**Kick-off: six-axis laser welding robot arm**

We build welding equipment and sell it through dealers. Their customers, small sheet-metal and frame shops, want to stop welding by hand and can't program a big production line. We need a floor-standing six-axis robot arm that carries our bought-in laser head and feeds filler wire. The controller and the laser source have their own cabinets and aren't part of this job.

**What it must do**
- Carry 6 kg at the tool flange, which follows ISO 9409-1-63-4-M6.
- Weld straight down on a table 800 mm high, out to 1,200 mm from the arm's upright turning axis, with the head facing any way. 
- Serve tables on several sides: swing at least 280°, and half a turn in 1.6 s.
- Return to a point within ±0.1 mm.
- Feed 1.2 mm wire from a D200 spool at 8 m/min.

**What it must fit**
- Its fixed part stands within a 600 mm square, plugs aside, and is anchored to a concrete floor.
- It weighs at most 300 kg with head and spool, so that a dealer's pallet truck and hoist can handle it.
- 220 V three-phase servo supply. The controller's leads end in heavy-duty plugs, sizes 16B and 10B.
- The head's 8 mm fibre may bend to 80 mm radius at rest. Its maker asks for 200 mm in motion.
- IP54: welding dust and splashes.

**Service.** A dealer's fitter must be able to take off the outer arm without pulling cables out of the rest.

**Volume and cost.** 200 a year. Parts should cost no more than €15,000 a unit, without the laser head. Processes and suppliers are open.

The designer's answer:

## What the table and the head demand

The head's focus lies 524 mm below the flange and 167 mm beside its axis. With the head pointing down, the wrist centre is 150 + 524 = 674 mm above the work, or 1,474 mm above the floor. The head may face inward, so the flange axis must reach 1,200 + 167 = 1,367 mm.

I take an upper arm of 690 mm and a forearm of 740 mm, set 200 mm above the elbow axis. From elbow to wrist that is √(740² + 200²) = 767 mm. The shoulder lies 190 mm ahead of the waist axis and 515 mm above the base's underside.

- On the floor, the wrist must rise 959 mm above the shoulder. The flange then reaches 190 + √(1,457² − 959²) = 1,287 mm, and the worst spot 1,120 mm: too short.
- On a 340 mm pedestal, the rise is 619 mm, the flange reaches 1,509 mm and the worst spot 1,342 mm.

So there is a pedestal. Its column is a 200 × 8 mm tube, sized for stiffness, as any tilt grows along the arm.

## Main choices

| Question | Chosen | Loses, and why |
|---|---|---|
| Elbow drive | at the elbow | At the waist with a rod: it saves 8.3 kg × 9.81 × 0.69 m = 56 N m at the shoulder, under a tenth, and adds a rod and its joints |
| Waist drive | motor beside a hollow reducer | Motor on the axis: the harness must loop round the outside for 330° |
| Wrist motors | in the forearm, with belts | Nested shafts from the elbow: J4's roll would turn J5 and J6 as well |
| Fibre and hoses | outside the arm | Through the wrist: the bundle is 39 mm across, the wrist's tube 31 mm inside |
| Wire feeder | on the elbow | On the forearm: it rolls with J4 and loads J3 further out |

## Iron inboard, aluminium outboard

With the arm stretched level, estimated masses and levers give the shoulder's load: 9.81 × (36×0.32 + 18×0.81 + 9×0.69 + 11×1.21 + 4×1.5 + 6×1.86) = 620 N m. The terms are upper arm, elbow, feeder, forearm, wrist and head.

Elbow housing and forearm are aluminium A356. In iron each would gain about 10 kg, adding 10 × 9.81 × (0.81 + 1.21) = 198 N m. The total of 820 N m would exceed the shoulder drive's 745.

The upper arm stays ductile iron. For equal stiffness its 6 mm wall would be about 14 mm in aluminium, which saves only a tenth of the weight in a dearer metal.

## Six axes, load against drive

| Axis | Need, N m | Motor and whole ratio | Rated / peak, N m |
|---|---|---|---|
| J1 waist | 94 kg m² to 163°/s in 0.3 s: 890 | 2 kW, 110 | 490 / 1,225 |
| J2 shoulder | 620 held | 2 kW, 121 | 745 / 1,960 |
| J3 elbow | 180 held | 1 kW, 81 | 245 / 610 |
| J4 roll | 27 held | 400 W, 106 | 76 / 216 |
| J5 bend | 6×9.81×0.4 + wrist 3 = 27 | 200 W, 80 | 34 / 74 |
| J6 twist | 6×9.81×0.11 = 6.5 | 200 W, 47 | 21 / 50 |

J1 to J3 have cycloidal reducers and J4 to J6 strain wave units, for low backlash. Their own output bearings carry the links. J1 and J2 use the same motor type, and so do J5 and J6, which keeps cost and dealers' stock down. Every axis has a brake.

The upper arm hangs from one side of the shoulder on six M14 screws of class 12.9. At about 90 kN each, friction holds 6 × 90,000 × 0.15 × 0.051 = 4,100 N m, twice the peak.

J1 ends on polyurethane buffers at ±166°. An overrun at full speed carries 380 J. Crushing 20 mm of buffer by 70% means 380 / 0.014 = 27 kN on average, and an estimated 60 kN at the peak. The buffer is then replaced. Most of the jolt, up to 12.6 kN m, comes from the arm and tilts the J2 reducer's bearing and the six M14 screws. Whether they bear it has to be worked out; if not, the J1 stop needs a longer, softer buffer.

## A wrist driven from behind

The wrist motors lie 261 and 350 mm behind the J5 axis. One belt drives the J5 reducer in the fork's right beam. The other turns a cross shaft on the J5 axis. Mitre gears and a 29:61 spur pair pass its motion to the J6 reducer. Bending therefore turns the flange by 110 × 29/61/30 = 1.74°, which the controller corrects.

The J5 unit alone locates the wrist along the bend axis. The bearing in the left ear floats on its trunnion, so the two supports can't fight each other in that direction.

## Feeding wire

A 30 mm roll behind a 30:1 worm gearbox turns at 100 rpm: π × 0.030 × 100 = 9.4 m/min. The spool hangs 185 mm behind the elbow axis, where it partly balances a level forearm. The wire runs to the head in one unbroken liner. A plastic block under the gearbox has steel sleeves that take the screws' load.

## How the pieces are made at 200 a year

| Pieces | Material | Process and what it asks |
|---|---|---|
| Base, waist, upper arm | ductile iron | sand cast with cores, milled; draft of 1° or more, 3 mm stock on milled faces |
| Elbow housing, forearm, wrist body | aluminium A356, heat-treated | the same, but the wrist body needs no core |
| Pedestal | mild steel S235 | sawn tube and laser-cut plate, welded; top pads milled afterwards |
| Brackets, motor plates, rear cover | S235; spool arm S355 | laser cut, some bent |
| Four covers | ABS | moulded; 3 mm wall, 1° draft, screws in open notches |
| Gears, lay shaft | 42CrMo4 | turned, hobbed, hardened |
| Trunnion, cable tube, cross shaft, sleeves | steel C45 | turned |
| Head bracket, roll and wrist tubes, nozzle tube | aluminium 6061-T6 | milled or turned |
| Gaskets | foam, NBR | laser cut |

Sand patterns suit this volume: die-casting tools would be spread over too few pieces, and milling these hollow shapes from solid wastes most of the block. Motors, reducers, belts, bearings, head and feeder are bought.

## Cables, hoses and dirt

The two sockets sit on a gasketed plate at the back of the base. The harness rises through a 49 mm tube on the waist axis, loops past J2 and J3 in conduit, and ends in four plugs inside the elbow cover. There the outer arm unplugs.

Foam gaskets under the elbow and forearm covers are squeezed from 2 to 1.4 mm, where collars under the screws stop them. The socket box is closed; the rest of the base drains to the floor.

The process bundle hangs in a 1,800 mm loop on the forearm's left, between an arm at the feeder and a holder on the flange.

## Assembly and service

1. Weld and anchor the pedestal.
2. Join base, J1 reducer and waist as a turntable, and bolt it on.
3. Add the J1 motor, the J2 drive, the upper arm, the built-up elbow and the forearm.
4. Draw in the harness and plug it together.
5. Build the wrist into the fork, then tension its belts and close the covers.
6. Fit feeder, head and bundle.

The belts go on with their motors slid 7 mm inward. Both wrist motor plates have the hole for the tensioning hook at the rear: the other way round they would slide only 2 mm.

## Check against the brief

- **6 kg payload:** met on held torque at all axes, but head and bracket use all of it. The bundle's drag is to be tested.
- **Tool flange:** met; the J6 output has the standard pattern.
- **1,200 mm on an 800 mm table:** met by the arm, 1,342 mm at the worst heading. Facing any way is missed while sparing the fibre costs most of the wrist's range. How far the bundle lets the head turn there is to be tested.
- **280° swing:** met, 330°.
- **Half turn in 1.6 s:** met by calculation, 180/163 + 0.3 = 1.4 s at full reach.
- **±0.1 mm:** to be tested.
- **8 m/min of wire:** met, 9.4.
- **600 mm square:** met; the foot is 520 mm, and the sockets reach 269 mm from the centre.
- **300 kg:** met, 254 kg estimated.
- **Supply and plugs:** met; the motors take 220 V three-phase through a 16B socket, and the signals have a 10B.
- **Fibre, 80 mm at rest:** missed when the robot stops with two wrist axes at their ends. The guide and holder asked for in the next point must cure this too. Elsewhere an estimated 82 mm at the head leaves almost nothing in hand; with the new holder that bend has to be measured.
- **Fibre, 200 mm in motion:** missed. With two wrist axes at their ends the loop tightens to an estimated 48 mm and twists about 230° each way. Sparing the fibre costs most of the wrist's range. So the loop needs a sprung guide and another holder on the flange, no heavier, that keep its bends above 200 mm: at the present one, 64 + 27 = 91 mm off J6's axis, a spring would draw the bundle tight round the wrist. J6 is limited to ±180°, which still faces the head any way; ±360° would wind the bundle a whole turn round the wrist. Course, twist and pull of the guided bundle have to be worked out and tested.
- **IP54:** to be tested.
- **Service:** met by the plugs in the elbow; the process bundle, outside, is unclamped and disconnected first.
- **€15,000:** not costed; quotes for all parts have still to be added up, those for the built-to-order J4 and J6 reducers first. Shared motor types, sand castings and the welded pedestal serve it.

Trade-offs I accept, save where a change is asked for:
- The large-bore J4 and J6 reducers are built to order.
- Only J1 has hard stops; the other axes rely on brakes and controller limits. J2 and J3 could crush someone in an overrun: they need buffered hard stops too, sized for its energy, which changes three castings.
- Harness twist has almost no reserve: 165° over 0.4 m is 412°/m, where the cable bears 419. In an overrun the crushed buffers let J1 reach 170°, or 425°/m: too much. At J4, 150° over 0.295 m is 508°/m against 514, with no hard stop. Both stretches must become longer or get cables that bear more twist, and then pass a life test.
- The floor anchors' hold in a J1 overrun is to be tested on the customer's concrete. First they must be sized for the stop's twist, 60 kN × 0.21 m = 12.6 kN m, and the tilt that comes with it or with the new stops of J2 and J3.

The model that follows has none of these changes yet. Its release waits for all five:
- the bundle's guide and holder
- the stops of J2 and J3
- the anchors' size
- the harness's twisting stretches at J1 and J4
- J2's bearing and screws, worked out for a J1 overrun

design.py (build123d, millimetres) builds the pieces and their assembly, and ends with product, the parts list, where each made piece names the folder of its shop programs. Its other words: bodies: what moves as one, the first standing still; joins: how the copies of a body hold; joints: a tree, each at 0 in the pose drawn; stops: copies that meet at the end of a range; couples: gears, screws, belts and cables; springs: their two ends; cables: drawn only; order: each copy with the way it comes from, and how far; show: about six seconds of the product at work; stands: false if it is held, hung or bolted down; mounted: what a wall, door or bench holds; yearly: how many are made in a year; spec: the ratings, loads, sizes and flows of such a product; drives: what moves each axis; tools: tool points with their payload; harnesses: wires and cables with their ends, holds and runs, cut to length. Part 1 of 5:

FILE: design.py
import math
from collections import namedtuple
from functools import cache, partial

from build123d import *


X, Y, Z = Vector(1, 0, 0), Vector(0, 1, 0), Vector(0, 0, 1)
UP = (Align.CENTER, Align.CENTER, Align.MIN)
CUT = Mode.SUBTRACT

# ---- Axes. In every link x points forward, y to the robot's left and z up.
PEDESTAL_H = 340
SHOULDER_X, SHOULDER_Z = 190, 515
ARM_L = 690
ELBOW_OFFSET = 200
FOREARM_L = 740
FLANGE_DROP = 150
POSE = {"J1": -5.5, "J2": -13.5, "J3": 37.5, "J4": 0, "J5": 66, "J6": 40}
RANGE = {"J1": (-165, 165), "J2": (-70, 100), "J3": (-80, 80), "J4": (-150, 150), "J5": (-110, 110), "J6": (-180, 180)}
SPEED = {"J1": 163, "J2": 149, "J3": 223, "J4": 169, "J5": 270, "J6": 398}

# ---- Shop sizes
DRAFT = 1.2
STOCK = 3
LEAD_IN = 0.5
PLUGGED_D, DRIVER_D = 7, 11  # fixture holes, and the holes that the forearm's screws go in by
RING_PRESS, SMALL_RING_PRESS = 0.02, 0.01  # interference in the seats of bearing rings
RING_PLAY = 0.02  # where a ring can't be pressed but through its balls, it slides in on retaining compound
PITCH = {3: 0.5, 4: 0.7, 5: 0.8, 6: 1, 8: 1.25, 10: 1.5, 12: 1.75, 14: 2, 16: 2, 20: 1.5, 25: 1.5, 32: 1.5}  # M20 to M32 are gland threads
GROOVE_DEPTH, GROOVE_W = 1.5, 2.8  # groove of a 2 mm O-ring: squeezed 25%, filled 75%
Key = namedtuple("Key", "w shaft hub")
KEYS, KEY_L = {8: Key(2, 1.2, 1), 11: Key(4, 2.5, 1.8), 14: Key(5, 3, 2.3)}, 10  # DIN 6885 by shaft: width, and depth in shaft and hub

# ---- Reducers: z = 0 is the output face, +z the input side
# J1 to J3 are the cycloidal frames 50C, 80N and 25N, and J5 follows strain wave frame 20.
# J4 and J6 are no stock frames but large-bore strain wave units, which a reducer maker builds to order for hollow wrists
Reducer = namedtuple("Reducer", "od body start flange length pcd count screw face face_pcd face_angles face_screw bore")
TWO_THREES = (-32, 0, 32, 148, 180, 212)
J1_UNIT = Reducer(222, 182, 5, (22, 44), 66, 204, 8, 10, 150, 118, range(0, 360, 40), 10, 58)
J2_UNIT = Reducer(190, 160, 6, (22, 46), 74, 175, 16, 8, 130, 102, TWO_THREES, 14, 0)
J3_UNIT = Reducer(133, 113, 6, (18, 38), 62, 123, 16, 5, 94, 70, TWO_THREES, 10, 0)
J4_UNIT = Reducer(160, 128, 5, (5, 21), 53, 146, 12, 5, 110, 76, (0, 45, 135, 180, 225, 270, 315), 6, 56)
J5_UNIT = Reducer(92, 72, 10.5, (20.5, 28.5), 28.5, 82, 8, 4, 56, 30, range(0, 360, 60), 5, 0)
J6_UNIT = Reducer(132, 84, 10, (10, 35), 38, 121, 12, 4, 80, 63, range(45, 360, 90), 6, 36)  # its face is the tool flange, ISO 9409-1-63-4-M6
TOOL_RECESS = (40, 6)

# ---- Servo motors: z = 0 is the flange face, the shaft points to +z
Servo = namedtuple("Servo", "square plate pilot spigot pcd screw shaft reach stator brake encoder")
SERVO_130 = Servo(130, 14, 110, 5, 145, 8, 22, 45, 125, 40, 30)
SERVO_80 = Servo(80, 9, 70, 3, 90, 6, 19, 35, 138, 36, 26)
SERVO_60_LONG = Servo(60, 7, 50, 3, 70, 4, 14, 30, 72, 28, 19)
SERVO_60 = Servo(60, 7, 50, 3, 70, 4, 11, 30, 53, 28, 19)

# ---- Base
FOOT_W, FOOT_T, FOOT_BOLTS, FOOT_PAD, FOOT_RELIEF = 420, 23, 375, 85, 8
DRUM_R, DRUM_H, DRUM_WALL = 198, 283, 7
DECK_Z, DECK_T, DECK_WEB, DECK_BOSS_R = 218, 14, 12, 88
PILOT_DEPTH, J5_PILOT_DEPTH = 4, 8.5
# The socket box is a closed room that holds all the base's electrics. The rest of the base, the cable tube and the waist's neck drain to the floor
SOCKET_BOX_X, SOCKET_BOX_W, SOCKET_BOX_WALL, SOCKET_FRAME_T = -235, 210, 8, 18
SOCKET_Z, SOCKET_WINDOW, SOCKET_SCREW_PITCH = 113, (164, 166), (186, 182)
BOX_FLOOR, BOX_BACK = -108, -94  # its bosses, and the outside of its back wall
BOARD_Z, EARTH_BAR_Z, BASE_GLAND_Z = 166, 108, 54
# J1 stop. An overrun at full speed and reach, 380 J, crushes a buffer by some 70% with about 60 kN, which lug and horn bear; the buffer is then renewed
STOP_ANGLE, STOP_R, STOP_Z, BUFFER_D, BUFFER_H, BUFFER_STUD = 166, 210, 299, 30, 20, (6, 8)
HORN_OUTLINE, HORN_TOP = [(-196, -16), (-196, 16), (-233, 25), (-233, -25)], 315
J1_DOT = X.rotate(Axis.Z, 135)
TUBE_OD, TUBE_ID, TUBE_FLANGE, TUBE_PCD = 55, 49, 90, 76

# ---- Waist
DISC_R, DISC_Z, DISC_TOP = 192, 285, 304
LUG_R, LUG_W, LUG_TOP = 220, 34, 308
J1_SEAT = DECK_Z + J1_UNIT.flange[1]
J1_MODULE, J1_PINION, J1_WHEEL, J1_GEAR_Z, J1_GEAR_W = 2, 23, 78, 289, 16
J1_MOTOR = Vector(-J1_MODULE * (J1_PINION + J1_WHEEL) / 2, 0, 332)
GEAR_ROOM_D, GEAR_ROOM_TOP = 166, 308
J2 = Vector(SHOULDER_X, 0, SHOULDER_Z)
BARREL_R, BARREL_WALL, BARREL_Y = 106, 9, (-93, 108)
J2_SEAT, J2_MOTOR_Y, J2_WEB = -105, -22, 20
NECK_BACK, NECK_CREASE, NECK_WALL, NECK_EDGE, NECK_FOOT, NECK_BLEND = 54, 45, 8, 16, 12, 14
NeckRow = namedtuple("NeckRow", "z back front swell right left")  # from the crease to its left edge, the front swells forward
NECK_ROWS = [NeckRow(298, NECK_BACK, 108, 18, -76, 100), NeckRow(330, NECK_BACK, 108, 20, -78, 100), NeckRow(360, NECK_BACK, 113, 28, -83, 103), NeckRow(385, NECK_BACK, 124, 42, -88, 105),
             NeckRow(410, NECK_BACK, 146, 62, -91, 106), NeckRow(450, NECK_BACK, 190, 62, -91, 106), NeckRow(500, 66, 215, 50, -91, 106), NeckRow(545, 88, 215, 40, -91, 106), NeckRow(585, 124, 200, 20, -91, 106)]
NECK_WINDOW = Vector(NECK_BACK, 40, 410)
LIFT_POINTS = [Vector(x, y, DISC_TOP + 3) for x, y in ((74, -122), (120, 124), (-74, -122), (-74, 122))]
CAP_L, CAP_TAIL, CAP_TAIL_R, CAP_TAIL_L = 76, (-105, -123), 38, 42
COVER_WALL = 3
GASKET_T, GASKET_GAP, GASKET_W, COLLAR_D = 2, 1.4, 5, 6.8  # foam, squeezed 30% until the collars under the screws seat

# ---- Upper arm: sections square to a bowed spine
ARM_BOW, ARM_PARTING, ARM_WALL, ARM_EDGE = 108, -160, 6, 16
ARM_ROWS = [(108, -208, -103), (104, -213, -105), (92, -217, -114), (81, -221, -125), (77, -222, -132), (75, -222, -136), (74, -220, -138),
            (73, -216, -138), (73, -211, -136), (74, -204, -130), (76, -197, -118), (79, -190, -103), (81, -183, -96)]  # half width, outer y, inner y
ARM_SPINE_R = (ARM_L**2 / 4 + ARM_BOW**2) / (2 * ARM_BOW)
ARM_FAN = math.degrees(math.asin(ARM_L / 2 / ARM_SPINE_R))
J3_SEAT, J3_MOTOR_Y, J3_MOTOR_TURN = -90, -6, 25
Hub = namedtuple("Hub", "z r seam skirt face floor pocket tip unit")
SHOULDER_HUB = Hub(0, 106, -95, 98, J2_SEAT - J2_UNIT.flange[1], -173, 84, (-62, 108), J2_UNIT)
ELBOW_HUB = Hub(ARM_L, 79, -79, 73, J3_SEAT - J3_UNIT.flange[1], -146, 60, (-52, -86), J3_UNIT)
POCKET_TIP_R = 24
ARM_CLAMPS = {"J2": (2.5, -217), "J3": (9.65, -198)}  # row of each harness clamp inside the arm, and the seat of its screws
CLAMP_BAR, CLAMP_PITCH, CLAMP_WALL = (68, 16, 5), 56, 7
CLAMP_TAIL = Vector(-16, 88)  # the upper clamp holds the harness this far down the arm, which eases the J3 loop

# ---- Elbow housing and forearm share an origin on the J4 axis, above J3
J3 = Vector(0, 0, -ELBOW_OFFSET)
ELBOW_R, ELBOW_BACK, ELBOW_FRONT, ELBOW_SIDE, ELBOW_WALL = 86, 50, 262, -138, 7
KNUCKLE_R, KNUCKLE_Y, KEEL_Y, J3_SPIGOT_R = 79, -77, (-50, 58), 70
ELBOW_COVER_OUTLINE = [(118, 60), (112, -20), (85, -55), (85, -95), (125, -140), (208, -140), (235, -112), (235, 60)]
ELBOW_BOX_OUTLINE = [(118, 62), (ELBOW_BACK - STOCK, 50), (ELBOW_BACK - STOCK, -95), (83, -97), (124, -142), (209, -142), (237, -113), (237, 62)]
KEEL_OUTLINE = [(56, -20), (56, -99), (-20, -127), (0, -200), (42, -263), (232, -108), (232, -20)]
KEEL_LEAN, KEEL_HOLES = 0.3, [(92, -152), (150, -152), (92, -200)]
ELBOW_COVER_L = 82
FEEDER_PADS, FEEDER_PAD_W, FEEDER_Z = (72, 150), 104, 94
J4_FACE = ELBOW_FRONT + J4_UNIT.flange[1]
ELBOW_CLIP, FOREARM_CLIP = Vector(72, 35, -14), Vector(388, 8, 31)  # the wrist harness twists between these two

# ---- Belts: pitch, width, teeth of the loop, of the motor's pulley and of the driven one
Belt = namedtuple("Belt", "pitch width teeth driver driven")
J4_BELT, J5_BELT, J6_BELT = Belt(5, 15, 80, 26, 55), Belt(3, 9, 208, 28, 28), Belt(3, 9, 266, 32, 24)
J4_MOTOR_DIP, J4_PLATE_X, J4_POSTS = 15, 186, 45
MOTOR_PLATE_T, BELT_TRAVEL = 5, (2, 7)  # a motor slides 2 outward, and 7 inward for its belt to pass the flanges

# ---- Forearm
J5 = Vector(FOREARM_L, 0, 0)
FORK_R, FORK_Y, FORK_GAP, FORK_STEP, FORK_FLOOR, FORK_SEAT = 58, 86, (57, 64), (608, 634), 70, 74
FOREARM_BACK = 332
FOREARM_TOP, FOREARM_TOP_R = (419, -545), 662  # centre and radius of the beams' upper edge
FOREARM_BELLY, FOREARM_BELLY_R = (343, -1020), 1042
FOREARM_NECK = [(J4_FACE - 6, 70), (325, 70), (410, 50), (425, 47)]  # x, radius
FOREARM_HUMP = [(290, 0), (362, 0), (362, 106), (336, 106), (290, 60)]
MOTOR_BOX = [(425, 33), (548, 33), (580, 92), (580, 125)]
FOREARM_WALL, FOREARM_FLANGE_T, HOSE_MOUTH = 6, 12, 58
FOREARM_PAD = (492, 514, 60, 119)  # from x, to x, width, top
WRIST_MOTOR_Z, WRIST_PLATE_Y, WRIST_PLATE_SLOTS, WRIST_PULLEY_Y = 70, 72, (88, 36), 84
HAND_HOLES = {-1: (356, 418, 26, 96), 1: (448, 510, 47, 93)}  # x and z of the hole in each beam, behind the other beam's motor
FORK_PAD = (3, 12, 10)  # height, width and length of the pad of the J5 zero dot
SIDE_COVER_L = 24
SIDE_COVER_SCREWS = [(340.5, 105), (340.5, 29), (545, 98), (545, 9), (690, 52), (670, -24)]

# ---- Wrist: origin on the J5 axis, the flange below it
WRIST_R, WRIST_RING, EAR_R, EAR_Y, EAR_W, EAR_GAP = 66, (-115, -72), 47, 62, 48, (-42, 30)
BOSS_R, BOSS_Y = 36, 49  # the left ear is a plain post, with a round boss for its bearing on the outer side
J6_MODULE, J6_PINION, J6_WHEEL, J6_GEAR_Z, J6_GEAR_W = 1, 29, 61, -109, 8
LAY_Y = J6_MODULE * (J6_PINION + J6_WHEEL) / 2
MITRE_TEETH, MITRE_BACK, LAY_SHAFT, SPACER_T, SHIM_T = 20, 22, 8, 3, 1  # a shim behind each mitre gear sets the backlash to 0.05 to 0.12
LAY_TOP = -MITRE_BACK - SPACER_T
WRIST_ROOM_TOP = -95

# ---- Gates of the castings: a point on the parting, the way out, the pull, width and height
Gate = namedtuple("Gate", "at way up wide high")
GATE_STUB = 0.5
BASE_GATE = Gate(Vector(0, FOOT_W / 2, FOOT_RELIEF), Y, Z, 90, 12)
WAIST_GATE = Gate(Vector(-DISC_R, 0, DISC_TOP - 3), -X, -Z, 60, 14)
ARM_GATE = Gate(Vector(0, ARM_PARTING, -ARM_ROWS[0][0]), -Z, Y, 36, 20)
ELBOW_GATE = Gate(J3 - Z * (KNUCKLE_R + 1), -Z, -Y, 30, 20)
FOREARM_GATE = Gate(Vector(305, 0, -FOREARM_NECK[0][1]), -Z, Y, 30, 16)
WRIST_GATE = Gate(Z * (WRIST_RING[0] - STOCK), -Z, X, 40, 16)

# ---- Pedestal
PEDESTAL_FOOT_W, PEDESTAL_TOP_W, PEDESTAL_T, ANCHOR_PITCH, ANCHOR_H = 520, 430, 12, 460, 32
TOP_PLATE_T, TOP_PAD_T = 15, 14.5  # as cut, and where it is faced after welding
DOWEL_SEAT = 10
COLUMN_D, COLUMN_WALL = 200, 8
GUSSET_T, GUSSET_COUNT, LOWER_GUSSET, UPPER_GUSSET = 10, 8, 158, 105

# ---- Socket plate, encoder board, earth bar and harness clips
SOCKET_PLATE, PANEL_GASKET_GAP = (204, 200, 4), 1.6  # the rubber gasket is squeezed 20%
Housing = namedtuple("Housing", "y holes cutout")
POWER_SOCKET, SIGNAL_SOCKET = Housing(42, (103, 32), (82, 35)), Housing(-32, (83, 32), (60, 35))  # heavy-duty housings, sizes 16B and 10B
PLATE_EARTH = (66, -10)
BOARD, BOARD_HOLES, STANDOFF_L = (140, 42, 1.6), (131, 33), 10
CELL_AT = (-26, -8)
EARTH_BAR, EARTH_BAR_SCREWS, EARTH_WAYS, EARTH_PITCH = (100, 9, 8), 88, 9, 8
BRACKET_T, BRACKET_R = 5, 5
WAIST_BRACKET_Y, WAIST_BRACKET_H, WAIST_BRACKET_END = -31, 200, -160
TRUNK_D, ARM_LEAD_D, J3_LEAD_D, WRIST_LEAD_D = 20, 16, 13, 10  # the harness below and above the waist, and its branches to the J3 motor and the wrist
LOOP_D = 31  # the conduit round its loops at J2 and J3
BUNDLE_D = 39  # the conduit round fibre, hoses, leads and wire liner of the welding head

# ---- Wire feeder, on the elbow
FEEDER_PLATE = (-8, 195, 10)  # from x, to x, thickness
FEEDER_BLOCK = (-6, 84, 66, 16)  # from x, to x, width, height
FEEDER_BOLTS, FEEDER_SLEEVE_D = [(x, y) for x in (8, 34) for y in (-20, 4)], 12  # steel sleeves take the screws' load through the plastic block
FEEDER_GEAR_H, FEEDER_MOTOR_W, FEEDER_MOTOR_H = 83, 53, 76
SPOOL_AT, SPOOL_D, SPOOL_W, SPOOL_BORE = Vector(-185, 22, 15), 200, 55, 52  # D200 spool
SPOOL_ARM_T, SPOOL_ARM_R = 6, 10
BUNDLE_ARM_T, BUNDLE_HOLD, BUNDLE_YAW, BUNDLE_ARM_Z = 6, Vector(204, 70), 65, 128  # an arm on the roll stand turns the bundle out to the left, where its slack lies

# ---- Welding head: origin on the flange face
FLANGE_PLATE, FLANGE_PILOT = (45, 83, 20), 3  # radius, reach ahead, thickness; a rim centres it on the tool flange
HEAD_CLOCK = 30  # the flange's dowel stands so far round from the head
FLANGE_LUG, LUG_ANGLE, LUG_CLAMP, CLAMP_DIP = (64, 45), 62, (26, 6), -11  # a face for the bundle's holder: its distance from the axis and its end, the way it looks, and the holder's place and slope on it
HOLDER_H, HOLDER_W = 27, 20  # the holder carries the bundle level with its screw and rising, so that the fibre arches into its socket
UPRIGHT_X, UPRIGHT_T, UPRIGHT_W, UPRIGHT_END = 51, 12, 80, -300
CROSS_Y, CROSS_Z, CROSS_T = (-130, 60), (-298, -194), 10
HEAD_BOLTS = [(y, z) for y in (-12, 28) for z in (-284, -232)]
HEAD_X, HEAD_Y, HEAD_Z, BEZEL_T = (UPRIGHT_X + UPRIGHT_T + CROSS_T, 178), (-29, 103), (-303, -217), 7
HEAD_EARS = [(-47, -227), (-47, -283)]
LINER_Y, LINER_BOLTS, LINER_D, CONDUIT_SEAT = -119, (-204, -288), 4, 54
FIBRE_AT, BEAM_AT, BEAM_Z = Vector(98, -4, 0), Vector(158, 54, 0), -262
DRAWER_BLOCK, NOZZLE_Z, NOZZLE_L, TIP_L, TIP_FLATS = (50, 72), -350, 142, 22, 16
CAMERA_Z, NOZZLE_D = -143, 26
# The wire guide's arm swings on a strap from the drawer block. A slotted link from a clamp ring on the nozzle sets it, and a knob sets the angle of the tube
GUIDE_Y, GUIDE_ARM_T, GUIDE_LINK_T, GUIDE_RING_T, GUIDE_STRAP_W, GUIDE_TUBE_D = 36, 4, 3, 10, 10, 8
GUIDE_PIVOT_Z, GUIDE_RING_Z, GUIDE_LINK_X, GUIDE_SWIVEL = -387, -418, (122, 171), (7.5, 12)  # the swivel lies beside and along the tube
GUIDE_ARM_OUTLINE = [(120, -379), (137, -379), (141, -458), (121, -459), (115, -426), (115, -410)]
GAS_HOSE = [(90, -346), (116, -352), (142, -360), (167, -370), (191, -382), (210, -398), (215, -420), (205, -440), (189, -455), (170, -466), (150, -476)]  # y, z of its beads


# ---- Places and patterns
def facing(origin, out):
    """The plane through origin that looks along out; its x axis is the link's x, or y on a face that looks along x."""
    across = Y if abs(out.X) > 0.9 else X
    return Plane(origin, x_dir=across - out * across.dot(out), z_dir=out)


def side_plane(y):
    """Sketch plane for a side view: x forward, z up."""
    return Plane.XZ.offset(-y)


def bolt_circle(centre, out, pcd, angles):
    if isinstance(angles, int):
        angles = [(k + 0.5) * 360 / angles for k in range(angles)]
    return [facing(centre, out).from_local_coords(Vector(pcd / 2, 0).rotate(Axis.Z, a)) for a in angles]


def corners(centre, out, w, h):
    return [facing(centre, out).from_local_coords((i * w / 2, j * h / 2)) for i, j in ((1, 1), (-1, 1), (-1, -1), (1, -1))]


def pitch_radius(belt, teeth):
    return teeth * belt.pitch / (2 * math.pi)


def centres(belt):
    """Distance between the two pulleys of a taut belt."""
    r1, r2 = pitch_radius(belt, belt.driver), pitch_radius(belt, belt.driven)
    free = belt.pitch * belt.teeth - math.pi * (r1 + r2)
    return (free + math.sqrt(free**2 - 8 * (r1 - r2) ** 2)) / 4


J4_LINE = Vector(0, -1, 0).rotate(Axis.X, J4_MOTOR_DIP)
J4_MOTOR = X * (J4_PLATE_X - MOTOR_PLATE_T) + J4_LINE * centres(J4_BELT)
J4_POST_AT = [J4_MOTOR + X * MOTOR_PLATE_T + X.cross(J4_LINE) * side * J4_POSTS for side in (-1, 1)]
J5_MOTOR, J6_MOTOR = (Vector(FOREARM_L - math.sqrt(centres(belt) ** 2 - WRIST_MOTOR_Z**2), side * WRIST_PLATE_Y, WRIST_MOTOR_Z) for belt, side in ((J5_BELT, -1), (J6_BELT, 1)))

# ---- Machined features. at: points on the finished face; out: the way that face looks.
# "face" clears a circle down to that face from depth above it, all but an island; the others go depth into it.
Cut = namedtuple("Cut", "kind d depth out at fine island", defaults=[0, 0])


def pitch_of(cut):
    return cut.fine or PITCH[cut.d]


def grease_ports(wall, out, *at):
    """For taper plugs DIN 906 M10x1"""
    return Cut("tap through", 10, wall, out, list(at), 1)


def zero_dot(out, at):
    """Stands in line with its fellow across a joint when that axis is at zero"""
    return Cut("blind", 2, 1.5, out, [at])


def face_groove(bore, out, at):
    """The seat of an O-ring between two flat faces"""
    return Cut("pocket", bore + 2 * GROOVE_W, GROOVE_DEPTH, out, [at])


def cutter(cut):
    """Half section (radius, height) of what one feature takes away."""
    r, deep = cut.d / 2, -cut.depth
    if cut.kind == "face":
        return [(cut.island / 2, 0), (r, 0), (r, cut.depth), (cut.island / 2, cut.depth)]
    if cut.kind in ("bore", "ream"):
        return [(0, deep), (r, deep), (r, -LEAD_IN), (r + LEAD_IN, 0), (0, 0)]
    if cut.kind == "blind":
        return [(0, deep - 0.3 * cut.d), (r, deep), (r, 0), (0, 0)]
    if cut.kind == "tap":
        core, floor = r - pitch_of(cut) / 2, deep - 2.5 * pitch_of(cut)
        return [(0, floor - 0.36 * core), (core, floor), (core, deep), (r, deep), (r, 0), (0, 0)]
    return [(0, deep), (r, deep), (r, 0), (0, 0)]


def machine(cuts):
    """Takes a table of features out of the part that is being built."""
    tools = [(cut, turned(cutter(cut))) for cut in cuts.values()]
    add([facing(p, cut.out).location * tool for cut, tool in tools for p in cut.at], mode=CUT)


def turned(profile, plane=Plane.XY, blend=0):
    """A body of revolution about the plane's normal, from (radius, height) points."""
    with BuildPart() as body:
        with BuildSketch(Plane.XZ) as half:
            Polygon(*profile, align=None)
            if blend:
                fillet([v for v in half.vertices() if v.X > 0], blend)
        revolve(axis=Axis.Z)
    return plane.location * body.part


def rectangle(x0, x1, y0, y1):
    return [(x0, y0), (x1, y0), (x1, y1), (x0, y1)]


def outline(points, radius=0, inset=0):
    """A polygon with rounded corners, drawn in by inset."""
    turn = sum(a[0] * b[1] - a[1] * b[0] for a, b in zip(points, [*points[1:], points[0]]))
    with BuildSketch() as shape:
        Polygon(*(points if turn > 0 else points[::-1]), align=None)
        if inset:
            offset(amount=-inset, kind=Kind.INTERSECTION)
        if radius:
            fillet(shape.vertices(), radius)
    return shape.sketch


def rod(start, end, d, mode=Mode.ADD):
    """Adds or cuts a cylinder from one point to another."""
    way = Vector(end) - Vector(start)
    with Locations(Plane(start, z_dir=way)):
        Cylinder(d / 2, way.length, align=UP, mode=mode)


def teardrop(r, tip, tip_r):
    """Two circles and their tangents."""
    far = Vector(tip)
    lean = math.degrees(math.acos((r - tip_r) / far.length))
    left, right = (far.normalized().rotate(Axis.Z, side * lean) for side in (1, -1))
    with BuildSketch() as drop:
        with BuildLine():
            ThreePointArc(left * r, far.normalized() * -r, right * r)
            Line(right * r, far + right * tip_r)
            ThreePointArc(far + right * tip_r, far + far.normalized() * tip_r, far + left * tip_r)
            Line(far + left * tip_r, left * r)
        make_face()
    return drop.sketch


def drafted_block(points, plane, up, down=0, draft=3):
    """A block that stands on a parting plane and narrows away from it."""
    face = plane * outline(points).face()
    halves = [Solid.extrude_taper(face if h > 0 else -face, plane.z_dir * h, draft) for h in (up, -down) if h]
    return halves[0].fuse(halves[1]) if len(halves) > 1 else halves[0]


def drawn_out(shape, y, length, draft, radius=0):
    """A side outline at y, drawn out along y by a signed length with draft; radius rounds its far edge."""
    with BuildPart() as body:
        extrude(shape, abs(length), taper=draft)
        if radius:
            fillet(body.edges().group_by(Axis.Z)[-1], radius)
    right = side_plane(y) * body.part
    return right if length < 0 else right.mirror(side_plane(y))


def gate_runner(gate, length=GATE_STUB):
    """The runner of a casting; a stub of it stays on the piece."""
    half = gate.wide / 2
    return drafted_block([(-4, -half), (length + 20, -half), (length + 20, half), (-4, half)], Plane(gate.at, x_dir=gate.way, z_dir=gate.up), gate.high).split(Plane(gate.at + gate.way * length, z_dir=gate.way), Keep.BOTTOM)


def pad(at, out, w, h, depth, taper=10):
    """Adds a raised pad whose top is w by h, spreading toward its root."""
    grow = 2 * depth * math.tan(math.radians(taper))
    with BuildPart() as body:
        for drop, more in ((0, 0), (-depth, grow)):
            with BuildSketch(facing(at, out).offset(drop)):
                RectangleRounded(w + more, h + more, 3 + more / 2)
        loft()
    add(body.part)


# ---- Base
DECK_UNDER = DECK_Z - DECK_T
BASE_DOWELS = [Vector(side * (FOOT_BOLTS / 2), side * (FOOT_BOLTS / 2 - 38), 0) for side in (1, -1)]
SOCKET_FACE = Vector(SOCKET_BOX_X, 0, SOCKET_Z)
SOCKET_SCREWS = [SOCKET_FACE + Vector(0, i * SOCKET_SCREW_PITCH[0] / 2, j * SOCKET_SCREW_PITCH[1] / 2) for i in (-1, 0, 1) for j in (-1, 0, 1) if i or j]
STANDOFF_AT = corners((BOX_FLOOR, 0, BOARD_Z), X, *BOARD_HOLES)
EARTH_BAR_AT = [Vector(BOX_FLOOR, side * EARTH_BAR_SCREWS / 2, EARTH_BAR_Z) for side in (-1, 1)]
BASE_GLAND = Vector(BOX_FLOOR, 0, BASE_GLAND_Z)


def drum_r(z):
    return DRUM_R - z * math.tan(math.radians(DRAFT))


def buffer_seat(side):
    """The thread of one buffer, in a face of the horn that lies parallel to the lug when they meet."""
    ahead, travel = (way.rotate(Axis.Z, side * STOP_ANGLE) for way in (X, Y * side))
    return Cut("tap", BUFFER_STUD[0], BUFFER_STUD[1] + 2, -travel, [ahead * STOP_R + travel * (LUG_W / 2 + BUFFER_H) + Z * STOP_Z])


BUFFER_SEATS = {"left buffer": buffer_seat(1), "right buffer": buffer_seat(-1)}
BASE_CUTS = {
    "foot pads": Cut("face", 132, STOCK + 1, -Z, corners((0, 0, 0), Z, FOOT_W - FOOT_PAD, FOOT_W - FOOT_PAD)),
    "deck underside": Cut("face", 152, STOCK + 1, -Z, [Z * DECK_UNDER]),
    "dowel holes": Cut("ream", 10, FOOT_T, -Z, BASE_DOWELS),
    "tube screws": Cut("tap through", 5, DECK_T, Z, bolt_circle(Z * DECK_Z, Z, TUBE_PCD, 3)),
    "rim": Cut("face", 390, STOCK + 1, Z, [Z * DRUM_H]),
    "deck": Cut("face", 2 * DECK_BOSS_R + 6, STOCK + 1, Z, [Z * (DECK_Z + PILOT_DEPTH)]),
    "carrier pilot": Cut("bore", J1_UNIT.face, PILOT_DEPTH, Z, [Z * (DECK_Z + PILOT_DEPTH)]),
    "tube bore": Cut("bore", J1_UNIT.bore, DECK_T, Z, [Z * DECK_Z]),
    "carrier screws": Cut("drill", 11, DECK_T, Z, bolt_circle(Z * DECK_Z, Z, J1_UNIT.face_pcd, J1_UNIT.face_angles)),
    **BUFFER_SEATS,
    "J1 zero dot": zero_dot(J1_DOT, J1_DOT * drum_r(DRUM_H - 5) + Z * (DRUM_H - 5)),
    "foot bolts": Cut("drill", 16, FOOT_T, -Z, corners((0, 0, 0), Z, FOOT_BOLTS, FOOT_BOLTS)),
    "drains": Cut("drill", 8, DECK_WEB, Z, bolt_circle(Z * (DECK_UNDER + 2 + DECK_WEB), Z, 280, range(-120, 121, 30))),
    "socket plate screws": Cut("tap", 5, 11, -X, SOCKET_SCREWS),
    "box bosses": Cut("face", 24, STOCK + 1, -X, STANDOFF_AT + EARTH_BAR_AT),  # left bare of paint
    "gland boss": Cut("face", 48, STOCK + 1, -X, [BASE_GLAND]),
    "standoffs": Cut("tap", 3, 6, -X, STANDOFF_AT),
    "earth bar screws": Cut("tap", 4, 8, -X, EARTH_BAR_AT),
    "gland thread": Cut("tap through", 32, BOX_BACK - BOX_FLOOR, -X, [BASE_GLAND]),
}


@cache
def base_skin():
    with BuildPart() as base:
        parting = Plane.XY.offset(FOOT_RELIEF)
        with BuildSketch(parting):
            RectangleRounded(FOOT_W, FOOT_W, 16)
        extrude(amount=FOOT_T - FOOT_RELIEF, taper=2)
        fillet(base.edges().group_by(Axis.Z)[-1], 3)
        with BuildSketch(parting):
            with GridLocations(FOOT_W - FOOT_PAD, FOOT_W - FOOT_PAD, 2, 2):
                RectangleRounded(FOOT_PAD, FOOT_PAD, 16)
        extrude(amount=-FOOT_RELIEF - STOCK, taper=2)
        add(turned([(0, FOOT_RELIEF), (drum_r(FOOT_RELIEF), FOOT_RELIEF), (drum_r(DRUM_H + STOCK), DRUM_H + STOCK), (0, DRUM_H + STOCK)]))
        fillet([e for e in base.edges().filter_by(GeomType.CIRCLE) if abs(e.radius - drum_r(FOOT_T)) < 0.01], 5)
        with BuildSketch(parting):  # socket box
            with Locations((SOCKET_BOX_X - 8 + 55, 0)):
                RectangleRounded(110, SOCKET_BOX_W + 8, 5)
        extrude(amount=DECK_Z - FOOT_RELIEF, taper=DRAFT)
        root = Plane.XY.offset(DECK_Z - 2)  # horn of the J1 stop and its web
        extrude(root * outline(HORN_OUTLINE, 4), HORN_TOP - DECK_Z + 2, taper=DRAFT)
        extrude(root * outline(rectangle(-205, -185, -14, 14)), DRUM_H - DECK_Z - 4, taper=DRAFT)
    return base.part


@cache
def base_rooms():
    """The hollows below and above the deck and that of the socket box, each running out past its opening."""
    web = DECK_UNDER + 2
    inner = lambda z: drum_r(z) - DRUM_WALL
    with BuildPart() as lower:
        add(turned([(0, -30), (inner(FOOT_RELIEF) - 2, -30), (inner(FOOT_RELIEF), FOOT_RELIEF), (inner(web - 6), web - 6), (inner(web) - 6, web),
                    (76, web), (72, DECK_UNDER - STOCK), (24, DECK_UNDER - STOCK), (23, DECK_Z + PILOT_DEPTH + STOCK), (0, DECK_Z + PILOT_DEPTH + STOCK)]))
        extrude(Plane.XY.offset(FOOT_RELIEF) * outline(rectangle(SOCKET_BOX_X, BOX_BACK, -SOCKET_BOX_W / 2, SOCKET_BOX_W / 2), 12), DECK_Z, mode=CUT)
    back, side = BOX_BACK - SOCKET_BOX_WALL, SOCKET_BOX_W / 2 - SOCKET_BOX_WALL
    with BuildPart() as box:
        extrude(facing(X * back, X) * outline(rectangle(-side, side, FOOT_RELIEF + SOCKET_BOX_WALL, web), 8), SOCKET_BOX_X + SOCKET_FRAME_T - back)
        for p, r in [*[(p, 8) for p in STANDOFF_AT + EARTH_BAR_AT], (BASE_GLAND, 22)]:
            add(turned([(0, -STOCK), (r, -STOCK), (r + 1, back - BOX_FLOOR), (0, back - BOX_FLOOR)], facing(p, X)), mode=CUT)
        with BuildSketch(facing(SOCKET_FACE - X * 10, X)):
            RectangleRounded(*SOCKET_WINDOW, 12)
        extrude(amount=SOCKET_FRAME_T + 10)
        with Locations(SOCKET_FACE - X * STOCK):
            Box(20, 240, 260, align=(Align.MAX, Align.CENTER, Align.CENTER))
    boss = DECK_Z + PILOT_DEPTH + STOCK
    upper = turned([(0, boss), (DECK_BOSS_R - 3, boss), (DECK_BOSS_R + 3, web + DECK_WEB), (inner(web) - 6, web + DECK_WEB), (inner(web + 14), web + DECK_WEB + 6),
                    (inner(DRUM_H + 30), DRUM_H + 30), (0, DRUM_H + 30)])
    return lower.part, upper, box.part


def make_base():
    with BuildPart() as base:
        add([base_skin(), gate_runner(BASE_GATE)])
        for room in base_rooms():
            add(room, mode=CUT)
        with Locations(SOCKET_FACE):  # milled face of the socket box
            Box(STOCK + 1, 240, 260, align=(Align.MAX, Align.CENTER, Align.CENTER), mode=CUT)
        with Locations(*[facing(cut.at[0], cut.out) for cut in BUFFER_SEATS.values()]):  # milled faces of the horn
            Box(60, 2 * (STOP_Z - DRUM_H), 8, align=UP, mode=CUT)
        machine(BASE_CUTS)
    return base.part


# ---- Waist
MARK_PITCH = 24
WAIST_MARK = J2 + Vector(BARREL_R + 3, BARREL_Y[0] + 13, 0)
CAP_SCREWS = bolt_circle(J2 + Y * BARREL_Y[1], Y, 2 * BARREL_R - BARREL_WALL, (0, 75, 180, 270))
WAIST_BRACKET = [Vector(x, -72, J1_MOTOR.Z) for x in (-14, 14)]
J2_VENT = Z.rotate(Axis.Y, -30)
WAIST_CUTS = {
    "J1 case seat": Cut("face", 236, STOCK + 1, -Z, [Z * J1_SEAT]),
    "skirt": Cut("face", 2 * LUG_R + 10, STOCK + 1, -Z, [Z * DISC_Z], island=340),  # runs 2 above the base's rim
    "J1 zero dot": zero_dot(J1_DOT, J1_DOT * (DISC_R - 0.4) + Z * (DISC_Z + 5)),
    "neck drain": Cut("drill", 8, NECK_WALL + 3, Y, [Vector(NECK_BACK + 24, NECK_ROWS[1].left + 1, J1_MOTOR.Z + 3)]),
    "J1 case pilot": Cut("bore", J1_UNIT.body, 24, -Z, [Z * J1_SEAT]),
    "gear room": Cut("pocket", GEAR_ROOM_D, GEAR_ROOM_TOP - J1_SEAT - 24, -Z, [Z * (J1_SEAT + 24)]),
    "centre bearing seat": Cut("bore", 90 + RING_PLAY, 10, -Z, [Z * GEAR_ROOM_TOP]),
    "inner ring relief": Cut("pocket", 82, 2, -Z, [Z * (GEAR_ROOM_TOP + 10)]),
    "J1 case screws": Cut("tap", 10, 21, -Z, bolt_circle(Z * J1_SEAT, Z, J1_UNIT.pcd, J1_UNIT.count)),
    "J1 motor pad": Cut("face", 200, STOCK + 1, Z, [J1_MOTOR]),
    "seal boss": Cut("face", 82, STOCK + 1, Z, [Z * J1_MOTOR.Z]),
    "bracket pad": Cut("face", 66, STOCK + 1, Z, [(WAIST_BRACKET[0] + WAIST_BRACKET[1]) / 2]),
    "J1 motor pilot": Cut("bore", SERVO_130.pilot, 6, Z, [J1_MOTOR]),
    "J1 motor seal": face_groove(SERVO_130.pilot, Z, J1_MOTOR),
    "J1 grease ports": grease_ports(10, Z, *[Vector(x, y, GEAR_ROOM_TOP + 10) for x, y in ((0, 72), (36, -62))]),
    "pinion room": Cut("pocket", 56, 41, Z, [J1_MOTOR - Z * 6]),
    "seal seat": Cut("bore", 68, 8, Z, [Z * J1_MOTOR.Z]),
    "tube way": Cut("pocket", 60, 5, -Z, [Z * (GEAR_ROOM_TOP + 12)]),
    "J1 motor screws": Cut("tap", 8, 14, Z, bolt_circle(J1_MOTOR, Z, SERVO_130.pcd, 4)),
    "bracket screws": Cut("tap", 6, 12, Z, WAIST_BRACKET),
    "lifting points": Cut("tap through", 12, 24, Z, LIFT_POINTS),
    "J2 case seat": Cut("face", 200, 8, -Y, [J2 + Y * J2_SEAT]),
    "J2 case pilot": Cut("bore", J2_UNIT.body, 30, -Y, [J2 + Y * J2_SEAT]),
    "J2 case screws": Cut("tap", 8, 19, -Y, bolt_circle(J2 + Y * J2_SEAT, Y, J2_UNIT.pcd, J2_UNIT.count)),
    "cap seat": Cut("face", 244, 8, Y, [J2 + Y * BARREL_Y[1]]),
    "J2 motor seat": Cut("face", 178, STOCK + 1, Y, [J2 + Y * J2_MOTOR_Y]),
    "J2 motor pilot": Cut("bore", SERVO_130.pilot, 6, Y, [J2 + Y * J2_MOTOR_Y]),
    "J2 motor seal": face_groove(SERVO_130.pilot, Y, J2 + Y * J2_MOTOR_Y),
    "J2 grease port": grease_ports(15, J2_VENT, J2 - Y * 57 + J2_VENT * BARREL_R),
    "J2 motor screws": Cut("tap", 8, 14, Y, bolt_circle(J2 + Y * J2_MOTOR_Y, Y, SERVO_130.pcd, range(0, 360, 90))),
    "cap screws": Cut("tap", 4, 10, Y, CAP_SCREWS),
    "mark screws": Cut("tap", 3, 6, X, [WAIST_MARK + Z * side * MARK_PITCH / 2 for side in (-1, 1)]),
}


def neck(wall=0):
    """The hollow leg that flares from the disc into the barrel."""
    with BuildPart() as leg:
        for z, back, front, swell, right, left in NECK_ROWS:
            with BuildSketch(Plane.XY.offset(z + math.copysign(wall / 2, SHOULDER_Z - 40 - z))):
                add(outline([(back, right), (front, right), (front, NECK_CREASE), (front + swell, left), (back, left)], NECK_EDGE - wall, wall))
        loft()
    return leg.part


def shoulder():
    """Neck and barrel, with the fillets between them and on the disc."""
    with BuildPart() as leg:
        add(neck())
        rod(Z * (DISC_TOP - 8), Z * DISC_TOP, 2 * DISC_R - 8)
        fillet(leg.faces().filter_by(Plane.XY).sort_by(Axis.Z)[1].inner_wires()[0].edges(), NECK_FOOT)
        rod(J2 - Y * 140, J2 + Y * 140, 2 * BARREL_R)
        fillet(leg.faces().filter_by(GeomType.CYLINDER).sort_by(SortBy.AREA)[-1].inner_wires()[0].edges(), NECK_BLEND)
        for start, end, bore in ((-150, BARREL_Y[0], J2_UNIT.od), (-150, J2_SEAT - STOCK, 0), (BARREL_Y[1] + STOCK, 150, 0)):  # spigot and cap seat
            add(facing(J2, Y).location * tube(2 * BARREL_R + 100, bore, start, end), mode=CUT)
    return leg.part


@cache
def waist_skin():
    seat, top = J1_SEAT - STOCK, J1_MOTOR.Z + STOCK
    with BuildPart() as waist:
        add(turned([(0, seat), (113, seat), (115, 295), (178, 295), (181, DISC_Z - STOCK), (DISC_R - 0.6, DISC_Z - STOCK), (DISC_R, DISC_TOP), (97, DISC_TOP), (93, 318), (58, 318), (54, 328), (0, 328)], blend=3))
        add(turned([(0, 320), (41, 320), (40, top), (0, top)]))
        add(turned([(0, 279), (33, 279), (35, 297), (0, 297)], Plane((J1_MOTOR.X, 0, 0))))  # floor of the pinion's room
        with Locations((LUG_R - 18, 0, DISC_Z - STOCK)):  # stop lug
            Box(36, LUG_W, LUG_TOP - DISC_Z + STOCK, align=UP)
        pad(J1_MOTOR + Z * STOCK, Z, 130, 130, top - DISC_TOP + 2, 3)
        pad((WAIST_BRACKET[0] + WAIST_BRACKET[1]) / 2 + Z * STOCK, Z, 54, 24, 20, 3)
        for p in LIFT_POINTS:
            add(turned([(0, -22), (13, -22), (15, -6), (14, 0), (0, 0)], facing(p, Z)))
        add(shoulder())
        pad(WAIST_MARK + Y * 11, X, 40, 44, 8)
    return waist.part


@cache
def waist_rooms():
    """The gear room under the disc, and the hollow of barrel and neck."""
    gears = turned([(0, J1_SEAT - 25), (86, J1_SEAT - 25), (88, J1_SEAT - STOCK), (87, J1_SEAT + 21), (80, J1_SEAT + 21), (79, GEAR_ROOM_TOP - STOCK), (41, GEAR_ROOM_TOP - STOCK), (38, GEAR_ROOM_TOP + 7), (0, GEAR_ROOM_TOP + 7)])
    bore, seat, web = BARREL_R - BARREL_WALL, J2_MOTOR_Y + STOCK, J2_MOTOR_Y - J2_WEB
    with BuildPart() as room:
        add(neck(NECK_WALL))
        split(bisect_by=Plane.XY.offset(J1_MOTOR.Z - 2), keep=Keep.TOP)
        rod(J2 + Y * -120, J2 + Y * (seat + 4), 2 * BARREL_R - 2, CUT)
        rod(CAP_SCREWS[2], CAP_SCREWS[2] - Y * 17, 14, CUT)  # boss of the cap's rear screw
        add(turned([(0, J2_SEAT - 30), (77, J2_SEAT - 30), (77, J2_SEAT + 36), (92, J2_SEAT + 40), (92, web - 8), (84, web - 2), (52, web), (52, seat), (86, seat), (90, seat - 6), (bore, seat - 4),
                    (bore, BARREL_Y[1] + 30), (0, BARREL_Y[1] + 30)], facing(J2, Y)))
        with BuildSketch(facing(NECK_WINDOW - X * 2, X)):
            RectangleRounded(84, 84, 20)
        extrude(amount=NECK_WALL + 6)
    return gears, room.part


def make_waist():
    with BuildPart() as waist:
        add([waist_skin(), gate_runner(WAIST_GATE)])
        for room in waist_rooms():
            add(room, mode=CUT)
        machine(WAIST_CUTS)
    return waist.part


# ---- Upper arm
ARM_MARK = Vector(SHOULDER_HUB.r + 5, SHOULDER_HUB.seam - 13, 0)
CARRIER_RING = 30  # bore of the O-ring round the grease way


def hub_at(hub, y):
    return Vector(0, y, hub.z)


def pocket_way(hub):
    return Vector(hub.tip[0], 0, hub.tip[1]).normalized()


def arm_station(k):
    """The plane square to the spine at row k: x across the arm, y along the link's y, z on toward the elbow."""
    fan = math.radians(ARM_FAN * (2 * k / (len(ARM_ROWS) - 1) - 1))
    ahead = Vector(math.cos(fan), 0, -math.sin(fan))
    return Plane(Vector(ARM_SPINE_R - ARM_BOW, 0, ARM_L / 2) - ahead * ARM_SPINE_R, x_dir=ahead, z_dir=ahead.cross(Y))


def clamp_screws(name):
    row, seat = ARM_CLAMPS[name]
    return [arm_station(row).from_local_coords((side * CLAMP_PITCH / 2, seat)) for side in (-1, 1)]


def hub_cuts(name, hub):
    unit, web = hub.unit, hub.face - hub.floor
    return {
        f"{name} skirt": Cut("face", 2 * hub.r + 4, STOCK + 1, Y, [hub_at(hub, hub.seam)]),
        f"{name} skirt bore": Cut("pocket", 2 * hub.skirt, hub.seam - hub.face - PILOT_DEPTH, Y, [hub_at(hub, hub.seam)]),
        f"{name} carrier pilot": Cut("bore", unit.face, PILOT_DEPTH, Y, [hub_at(hub, hub.face + PILOT_DEPTH)]),
        f"{name} screws": Cut("drill", unit.face_screw + 1, web, Y, bolt_circle(hub_at(hub, hub.face), Y, unit.face_pcd, unit.face_angles)),
        f"{name} screw seat": Cut("face", 2 * hub.pocket - 3, STOCK + 1, -Y, [hub_at(hub, hub.floor)]),
        f"{name} clamp seats": Cut("face", 12, 5, -Y, clamp_screws(name)),
        f"{name} clamp screws": Cut("drill", 5.5, CLAMP_WALL, -Y, clamp_screws(name)),
        f"{name} drain": Cut("drill", 8, 40, Y, [hub_at(hub, -104) + pocket_way(hub) * (Vector(hub.tip).length + 9)]),
        f"{name} seal": face_groove(CARRIER_RING, Y, hub_at(hub, hub.face))._replace(d=CARRIER_RING + 4),
        f"{name} grease port": grease_ports(web, -Y, hub_at(hub, hub.floor)),
    }


ARM_CUTS = {**hub_cuts("J2", SHOULDER_HUB), **hub_cuts("J3", ELBOW_HUB),
            "earth screw": Cut("tap", 5, 9, -Y, [Vector(24, SHOULDER_HUB.floor, 56)]),
            "J3 zero dot": zero_dot(X, hub_at(ELBOW_HUB, ELBOW_HUB.seam - 4) + X * ELBOW_HUB.r),
            "mark screws": Cut("tap", 3, 6, X, [ARM_MARK + Z * side * MARK_PITCH / 2 for side in (-1, 1)])}


def arm_section(k, wall=0):
    """Row k of the upper arm, drafted to both sides of the parting."""
    half, outer, inner = ARM_ROWS[k]
    half, outer, inner = half - wall, outer + wall, inner - wall
    lean = math.tan(math.radians(DRAFT + 0.3))
    edge = [(half - lean * abs(y - ARM_PARTING), y) for y in (outer, ARM_PARTING, inner)]
    with BuildSketch(arm_station(k)) as section:
        Polygon(*edge, *[(-x, y) for x, y in edge[::-1]], align=None)
        fillet([v for v in section.vertices() if abs(v.Y - ARM_PARTING) > 1], ARM_EDGE - wall)
    return section.sketch.face()


@cache
def arm_skin():
    sections = [arm_section(k) for k in range(len(ARM_ROWS))]
    with BuildPart() as arm:
        loft(sections)
        for hub, section, way in ((SHOULDER_HUB, sections[0], Y), (ELBOW_HUB, sections[-1], -Y)):
            front = section.split(Plane(hub_at(hub, 0), z_dir=Y.cross(section.normal_at())), Keep.TOP)
            revolve(front, Axis(hub_at(hub, 0), way), 180)
        for hub in (SHOULDER_HUB, ELBOW_HUB):
            add(turned([(0, hub.seam + STOCK), (hub.r - 0.5, hub.seam + STOCK), (hub.r + 0.3, hub.seam - 34), (0, hub.seam - 34)], facing(hub_at(hub, 0), Y)))
        pad(ARM_MARK, X, 20, 44, 9)
    return arm.part


@cache
def arm_room():
    """The hollow of the arm with the two pockets that open it."""
    with BuildPart() as room:
        loft([arm_section(k, ARM_WALL) for k in range(1, len(ARM_ROWS) - 1)])
        for hub in (SHOULDER_HUB, ELBOW_HUB):
            rod(hub_at(hub, hub.floor + 1), hub_at(hub, 0), 2 * hub.skirt + 2 * ARM_WALL + 4, CUT)
        for p in clamp_screws("J2") + clamp_screws("J3"):  # bosses of the clamp bars
            rod(p, p + Y * CLAMP_WALL, 14, CUT)
        for hub in (SHOULDER_HUB, ELBOW_HUB):
            with BuildSketch(side_plane(hub.floor + 3)):
                with Locations((0, hub.z)):
                    add(teardrop(hub.pocket, hub.tip, POCKET_TIP_R))
            extrude(amount=85)
            rod(hub_at(hub, hub.floor - STOCK), hub_at(hub, hub.floor + 5), 2 * hub.pocket - 6, CUT)
    return room.part


def skirt_room(hub):
    floor = hub.face + PILOT_DEPTH + STOCK
    return turned([(0, floor), (hub.skirt - STOCK - 2, floor), (hub.skirt - STOCK, hub.seam + 5), (0, hub.seam + 5)], facing(hub_at(hub, 0), Y))


def make_upper_arm():
    with BuildPart() as arm:
        add(arm_skin())
        add(gate_runner(ARM_GATE))
        add(arm_room(), mode=CUT)
        machine(ARM_CUTS)
    return arm.part


# ---- Elbow housing
ELBOW_COVER_SCREWS = [(228, 52), (229, -32), (204, -133), (128, -133), (104, -42), (125, 53)]
REAR_COVER_SCREWS = [Vector(ELBOW_BACK, y, z) for y, z in ((-129, 39), (-129, -85), (-10, -87), (74, -33), (66, 47), (-45, 66))]
FEEDER_SCREWS = [Vector(x, side * 42, FEEDER_Z) for x in FEEDER_PADS for side in (-1, 1)]
J3_MARK = J3 + Vector(KNUCKLE_R + 2, KNUCKLE_Y + 13, 0)
J4_MARK = Vector(ELBOW_FRONT - 11, -ELBOW_R - 3, 0)
J3_GLAND = Vector(110, ELBOW_R + 2, -20)

ELBOW_CUTS = {
    "J4 case seat": Cut("face", 180, 8, X, [X * ELBOW_FRONT]),
    "J4 case pilot": Cut("bore", J4_UNIT.body, 18, X, [X * ELBOW_FRONT]),
    "J4 case screws": Cut("tap through", 5, 18, X, bolt_circle(X * ELBOW_FRONT, X, J4_UNIT.pcd, J4_UNIT.count)),
    "motor posts": Cut("face", 24, STOCK + 1, -X, J4_POST_AT),
    "post screws": Cut("tap", 5, 13, -X, J4_POST_AT),
    "rear cover screws": Cut("tap", 4, 10, -X, REAR_COVER_SCREWS),
    "clip screw": Cut("tap", 5, 9, -X, [ELBOW_CLIP]),
    "side face": Cut("face", 270, STOCK + 1, -Y, [Vector(142, ELBOW_SIDE, -28)]),
    "side cover screws": Cut("tap", 4, 10, -Y, [Vector(x, ELBOW_SIDE, z) for x, z in ELBOW_COVER_SCREWS]),
    "J3 case seat": Cut("face", 146, STOCK + 1, -Y, [J3 + Y * J3_SEAT]),
    "J3 case pilot": Cut("bore", J3_UNIT.body, 26, -Y, [J3 + Y * J3_SEAT]),
    "J3 case screws": Cut("tap", J3_UNIT.screw, 17, -Y, bolt_circle(J3 + Y * J3_SEAT, Y, J3_UNIT.pcd, J3_UNIT.count)),
    "J3 motor seat": Cut("face", 112, 1 - J3_MOTOR_Y, Y, [J3 + Y * J3_MOTOR_Y]),
    "J3 motor pilot": Cut("bore", SERVO_80.pilot, 5, Y, [J3 + Y * J3_MOTOR_Y]),
    "J3 motor seal": face_groove(SERVO_80.pilot, Y, J3 + Y * J3_MOTOR_Y),
    "J3 grease port": grease_ports(10, -X, J3 + Vector(-KNUCKLE_R - 0.2, -44, 0)),
    "J3 motor screws": Cut("tap", 6, 13, Y, bolt_circle(J3 + Y * J3_MOTOR_Y, Y, SERVO_80.pcd, [a - J3_MOTOR_TURN for a in range(45, 360, 90)])),
    "right fixture holes": Cut("drill", PLUGGED_D, 9, -Y, [Vector(x, KEEL_Y[0], z) for x, z in KEEL_HOLES]),  # plugged after milling
    "left fixture holes": Cut("drill", PLUGGED_D, 12, Y, [Vector(x, KEEL_Y[1] + 2 + KEEL_LEAN * (z + 100), z) for x, z in KEEL_HOLES]),
    "gland thread": Cut("tap through", 20, 16, Y, [J3_GLAND]),
    "feeder pads": Cut("face", 116, 6, Z, [Vector(x, 0, FEEDER_Z) for x in FEEDER_PADS]),
    "feeder screws": Cut("tap", 6, 14, Z, FEEDER_SCREWS),
    "J3 mark screws": Cut("tap", 3, 6, X, [J3_MARK + Z * side * MARK_PITCH / 2 for side in (-1, 1)]),
    "J4 mark screws": Cut("tap", 3, 6, -Y, [J4_MARK + Z * side * MARK_PITCH / 2 for side in (-1, 1)]),
}


def keel(wall=0):
    """The hollow beam between the J3 knuckle and the barrel."""
    with BuildPart() as beam:
        side = side_plane(0) * outline(KEEL_OUTLINE, 4, wall)
        extrude(side, -KEEL_Y[0] - wall, taper=DRAFT)
        extrude(side, wall - KEEL_Y[1], taper=DRAFT)
        split(bisect_by=Plane((0, KEEL_Y[1] - wall, -100), x_dir=X, z_dir=(0, 1, -KEEL_LEAN)), keep=Keep.BOTTOM)
        if wall:
            rod(J3 - Y * 100, J3 + Y * 100, 2 * KNUCKLE_R - 2, CUT)
    return beam.part


@cache
def elbow_skin():
    with BuildPart() as elbow:
        add(keel())
        add(turned([(0, J3_SEAT - STOCK), (J3_SPIGOT_R - 0.5, J3_SEAT - STOCK), (J3_SPIGOT_R, KNUCKLE_Y), (KNUCKLE_R - 0.7, KNUCKLE_Y), (KNUCKLE_R + 1, 0), (KNUCKLE_R - 3, 6), (0, 6)], facing(J3, Y)))
        add(turned([(0, 0), (58, 0), (68, 70), (0, 70)], facing(J3, Y)), mode=CUT)
        rod(X * (ELBOW_BACK - STOCK), X * (ELBOW_FRONT + STOCK), 2 * ELBOW_R)
        extrude(side_plane(0) * outline(ELBOW_BOX_OUTLINE, 8), STOCK - ELBOW_SIDE, taper=1)
        for x in FEEDER_PADS:
            extrude(side_plane(0) * outline([(x - 14, 40), (x + 14, 40), (x + 11, FEEDER_Z + 4), (x - 11, FEEDER_Z + 4)], 3), FEEDER_PAD_W / 2, both=True, taper=DRAFT)
        pad(J4_MARK, -Y, 18, 40, 8)
        pad(J3_MARK + Y * 7, X, 34, 40, 8)
        add(turned([(0, 0), (16, 0), (19, -14), (0, -14)], facing(J3_GLAND, Y)))
    return elbow.part


@cache
def elbow_rooms():
    """The room of the J4 drive, open behind, in front and at the side, and the grease room of J3."""
    bore, wall = ELBOW_R - ELBOW_WALL, ELBOW_SIDE + ELBOW_WALL
    with BuildPart() as room:
        add(turned([(0, ELBOW_BACK - 30), (bore, ELBOW_BACK - 30), (bore, ELBOW_FRONT - 19), (bore - 2, ELBOW_FRONT - 17), (61, ELBOW_FRONT - 17), (61, ELBOW_FRONT + 30), (0, ELBOW_FRONT + 30)], facing((0, 0, 0), X)))
        with BuildSketch(side_plane(-12)):
            add(outline(ELBOW_BOX_OUTLINE, 5, ELBOW_WALL + 2))
            add(outline([(ELBOW_BACK - 30, -85), (70, -85), (70, 40), (ELBOW_BACK - 30, 40)]))
        extrude(amount=-12 - wall)
        add(keel(ELBOW_WALL))
        extrude(side_plane(wall + 2) * outline(ELBOW_COVER_OUTLINE, 10, 14), 40)
        for x, z in ELBOW_COVER_SCREWS:
            rod((x, wall - 1, z), (x, wall + 8, z), 13, CUT)
        for p in REAR_COVER_SCREWS:
            rod(p - X * 40, p + X * 18, 13, CUT)
        for p in J4_POST_AT:
            add(turned([(0, -STOCK), (8, -STOCK), (10, 50), (0, 50)], facing(p, X)), mode=CUT)
        extrude(facing(ELBOW_CLIP, X) * outline(rectangle(-7, 55, -7, 7), 5), 15, mode=CUT)  # rib of the harness clip
    grease = turned([(0, J3_SEAT - 25), (52, J3_SEAT - 25), (53, J3_SEAT - STOCK), (53, J3_SEAT + 30), (70, J3_SEAT + 34), (70, J3_MOTOR_Y - 26), (64, J3_MOTOR_Y - 20),
                     (32, J3_MOTOR_Y - 20), (32, 0), (31, 25), (0, 25)], facing(J3, Y))
    return room.part, grease


def make_elbow_housing():
    with BuildPart() as elbow:
        add([elbow_skin(), gate_runner(ELBOW_GATE)])
        for room in elbow_rooms():
            add(room, mode=CUT)
        with Locations((ELBOW_BACK, 0, -98)):  # milled rear face
            Box(STOCK + 2, 320, 200, align=(Align.MAX, Align.CENTER, Align.MIN), mode=CUT)
        machine(ELBOW_CUTS)
    return elbow.part


# ---- Forearm
def fork_cuts(name, side, motor):
    out, posts = Y * side, corners(motor, Y, *WRIST_PLATE_SLOTS)
    return {
        f"{name} cover face": Cut("face", 500, STOCK + 1, out, [Vector(565, side * FORK_Y, 30)]),
        f"{name} seat": Cut("face", J5_UNIT.od + 4, STOCK + 1, out, [J5 + out * FORK_SEAT]),
        f"{name} pilot": Cut("bore", J5_UNIT.body, FORK_SEAT - FORK_GAP[1] + 1, out, [J5 + out * FORK_SEAT]),
        f"{name} screws": Cut("tap through", 4, FORK_SEAT - FORK_GAP[1], out, bolt_circle(J5 + out * FORK_SEAT, Y, J5_UNIT.pcd, J5_UNIT.count)),
        f"{name} motor posts": Cut("face", 16, STOCK + 1, out, posts),
        f"{name} post screws": Cut("tap through", 4, 10, out, posts),
        f"{name} cover screws": Cut("tap", 4, 10, out, [Vector(x, side * FORK_Y, z) for x, z in SIDE_COVER_SCREWS]),
    }


FOREARM_CUTS = {
    "rear face": Cut("face", 150, STOCK + 1, -X, [X * (J4_FACE - 3)]),
    "J4 pilot": Cut("bore", J4_UNIT.face, 3, -X, [X * (J4_FACE - 3)]),
    "hose way": Cut("pocket", 52, FOREARM_FLANGE_T + 1, -X, [X * J4_FACE]),
    "J4 screws": Cut("drill", 6.6, FOREARM_FLANGE_T, -X, bolt_circle(X * J4_FACE, X, J4_UNIT.face_pcd, J4_UNIT.face_angles)),
    **{f"fixture holes {side}": Cut("drill", 6.6, 8, Y * side, [Vector(x, side * FORK_FLOOR, WRIST_MOTOR_Z) for x in (344, 545)]) for side in (-1, 1)},
    "J4 zero dot": zero_dot(-Y, Vector(J4_FACE + 2, -FOREARM_NECK[0][1], 0)),
    "J5 zero dot": zero_dot(X, J5 + Vector(FORK_R + FORK_PAD[0], -FORK_GAP[1] - FORK_PAD[2] / 2, 0)),
    "clip screw": Cut("tap through", 5, 12, -Y, [FOREARM_CLIP]),
    "driver holes": Cut("drill", DRIVER_D, 28, X, bolt_circle(X * (FOREARM_NECK[-1][0] + 6), X, J4_UNIT.face_pcd, J4_UNIT.face_angles)),
    "J4 dowel": Cut("ream", 6, FOREARM_FLANGE_T, -X, bolt_circle(X * J4_FACE, X, J4_UNIT.face_pcd, [90])),
    **fork_cuts("J5", -1, J5_MOTOR), **fork_cuts("J6", 1, J6_MOTOR),
}


def forearm_outline(inset=0):
    """Side view of the fork's beams and their covers."""
    with BuildSketch() as shape:
        with Locations((FOREARM_BACK + inset, 0)):
            Rectangle(FOREARM_L - FOREARM_BACK - inset - 18, 300, align=(Align.MIN, Align.CENTER))
        with Locations(FOREARM_TOP):
            Circle(FOREARM_TOP_R - inset, mode=Mode.INTERSECT)
        with Locations(FOREARM_BELLY):
            Circle(FOREARM_BELLY_R + inset, mode=CUT)
        with Locations((FOREARM_L, 0)):
            Circle(FORK_R - inset)
        fillet(shape.vertices().sort_by(Axis.X)[:2], 12 - inset)
        fillet([v for v in shape.vertices() if FORK_STEP[1] < v.X < FOREARM_L], 20 + inset)
    return shape.sketch
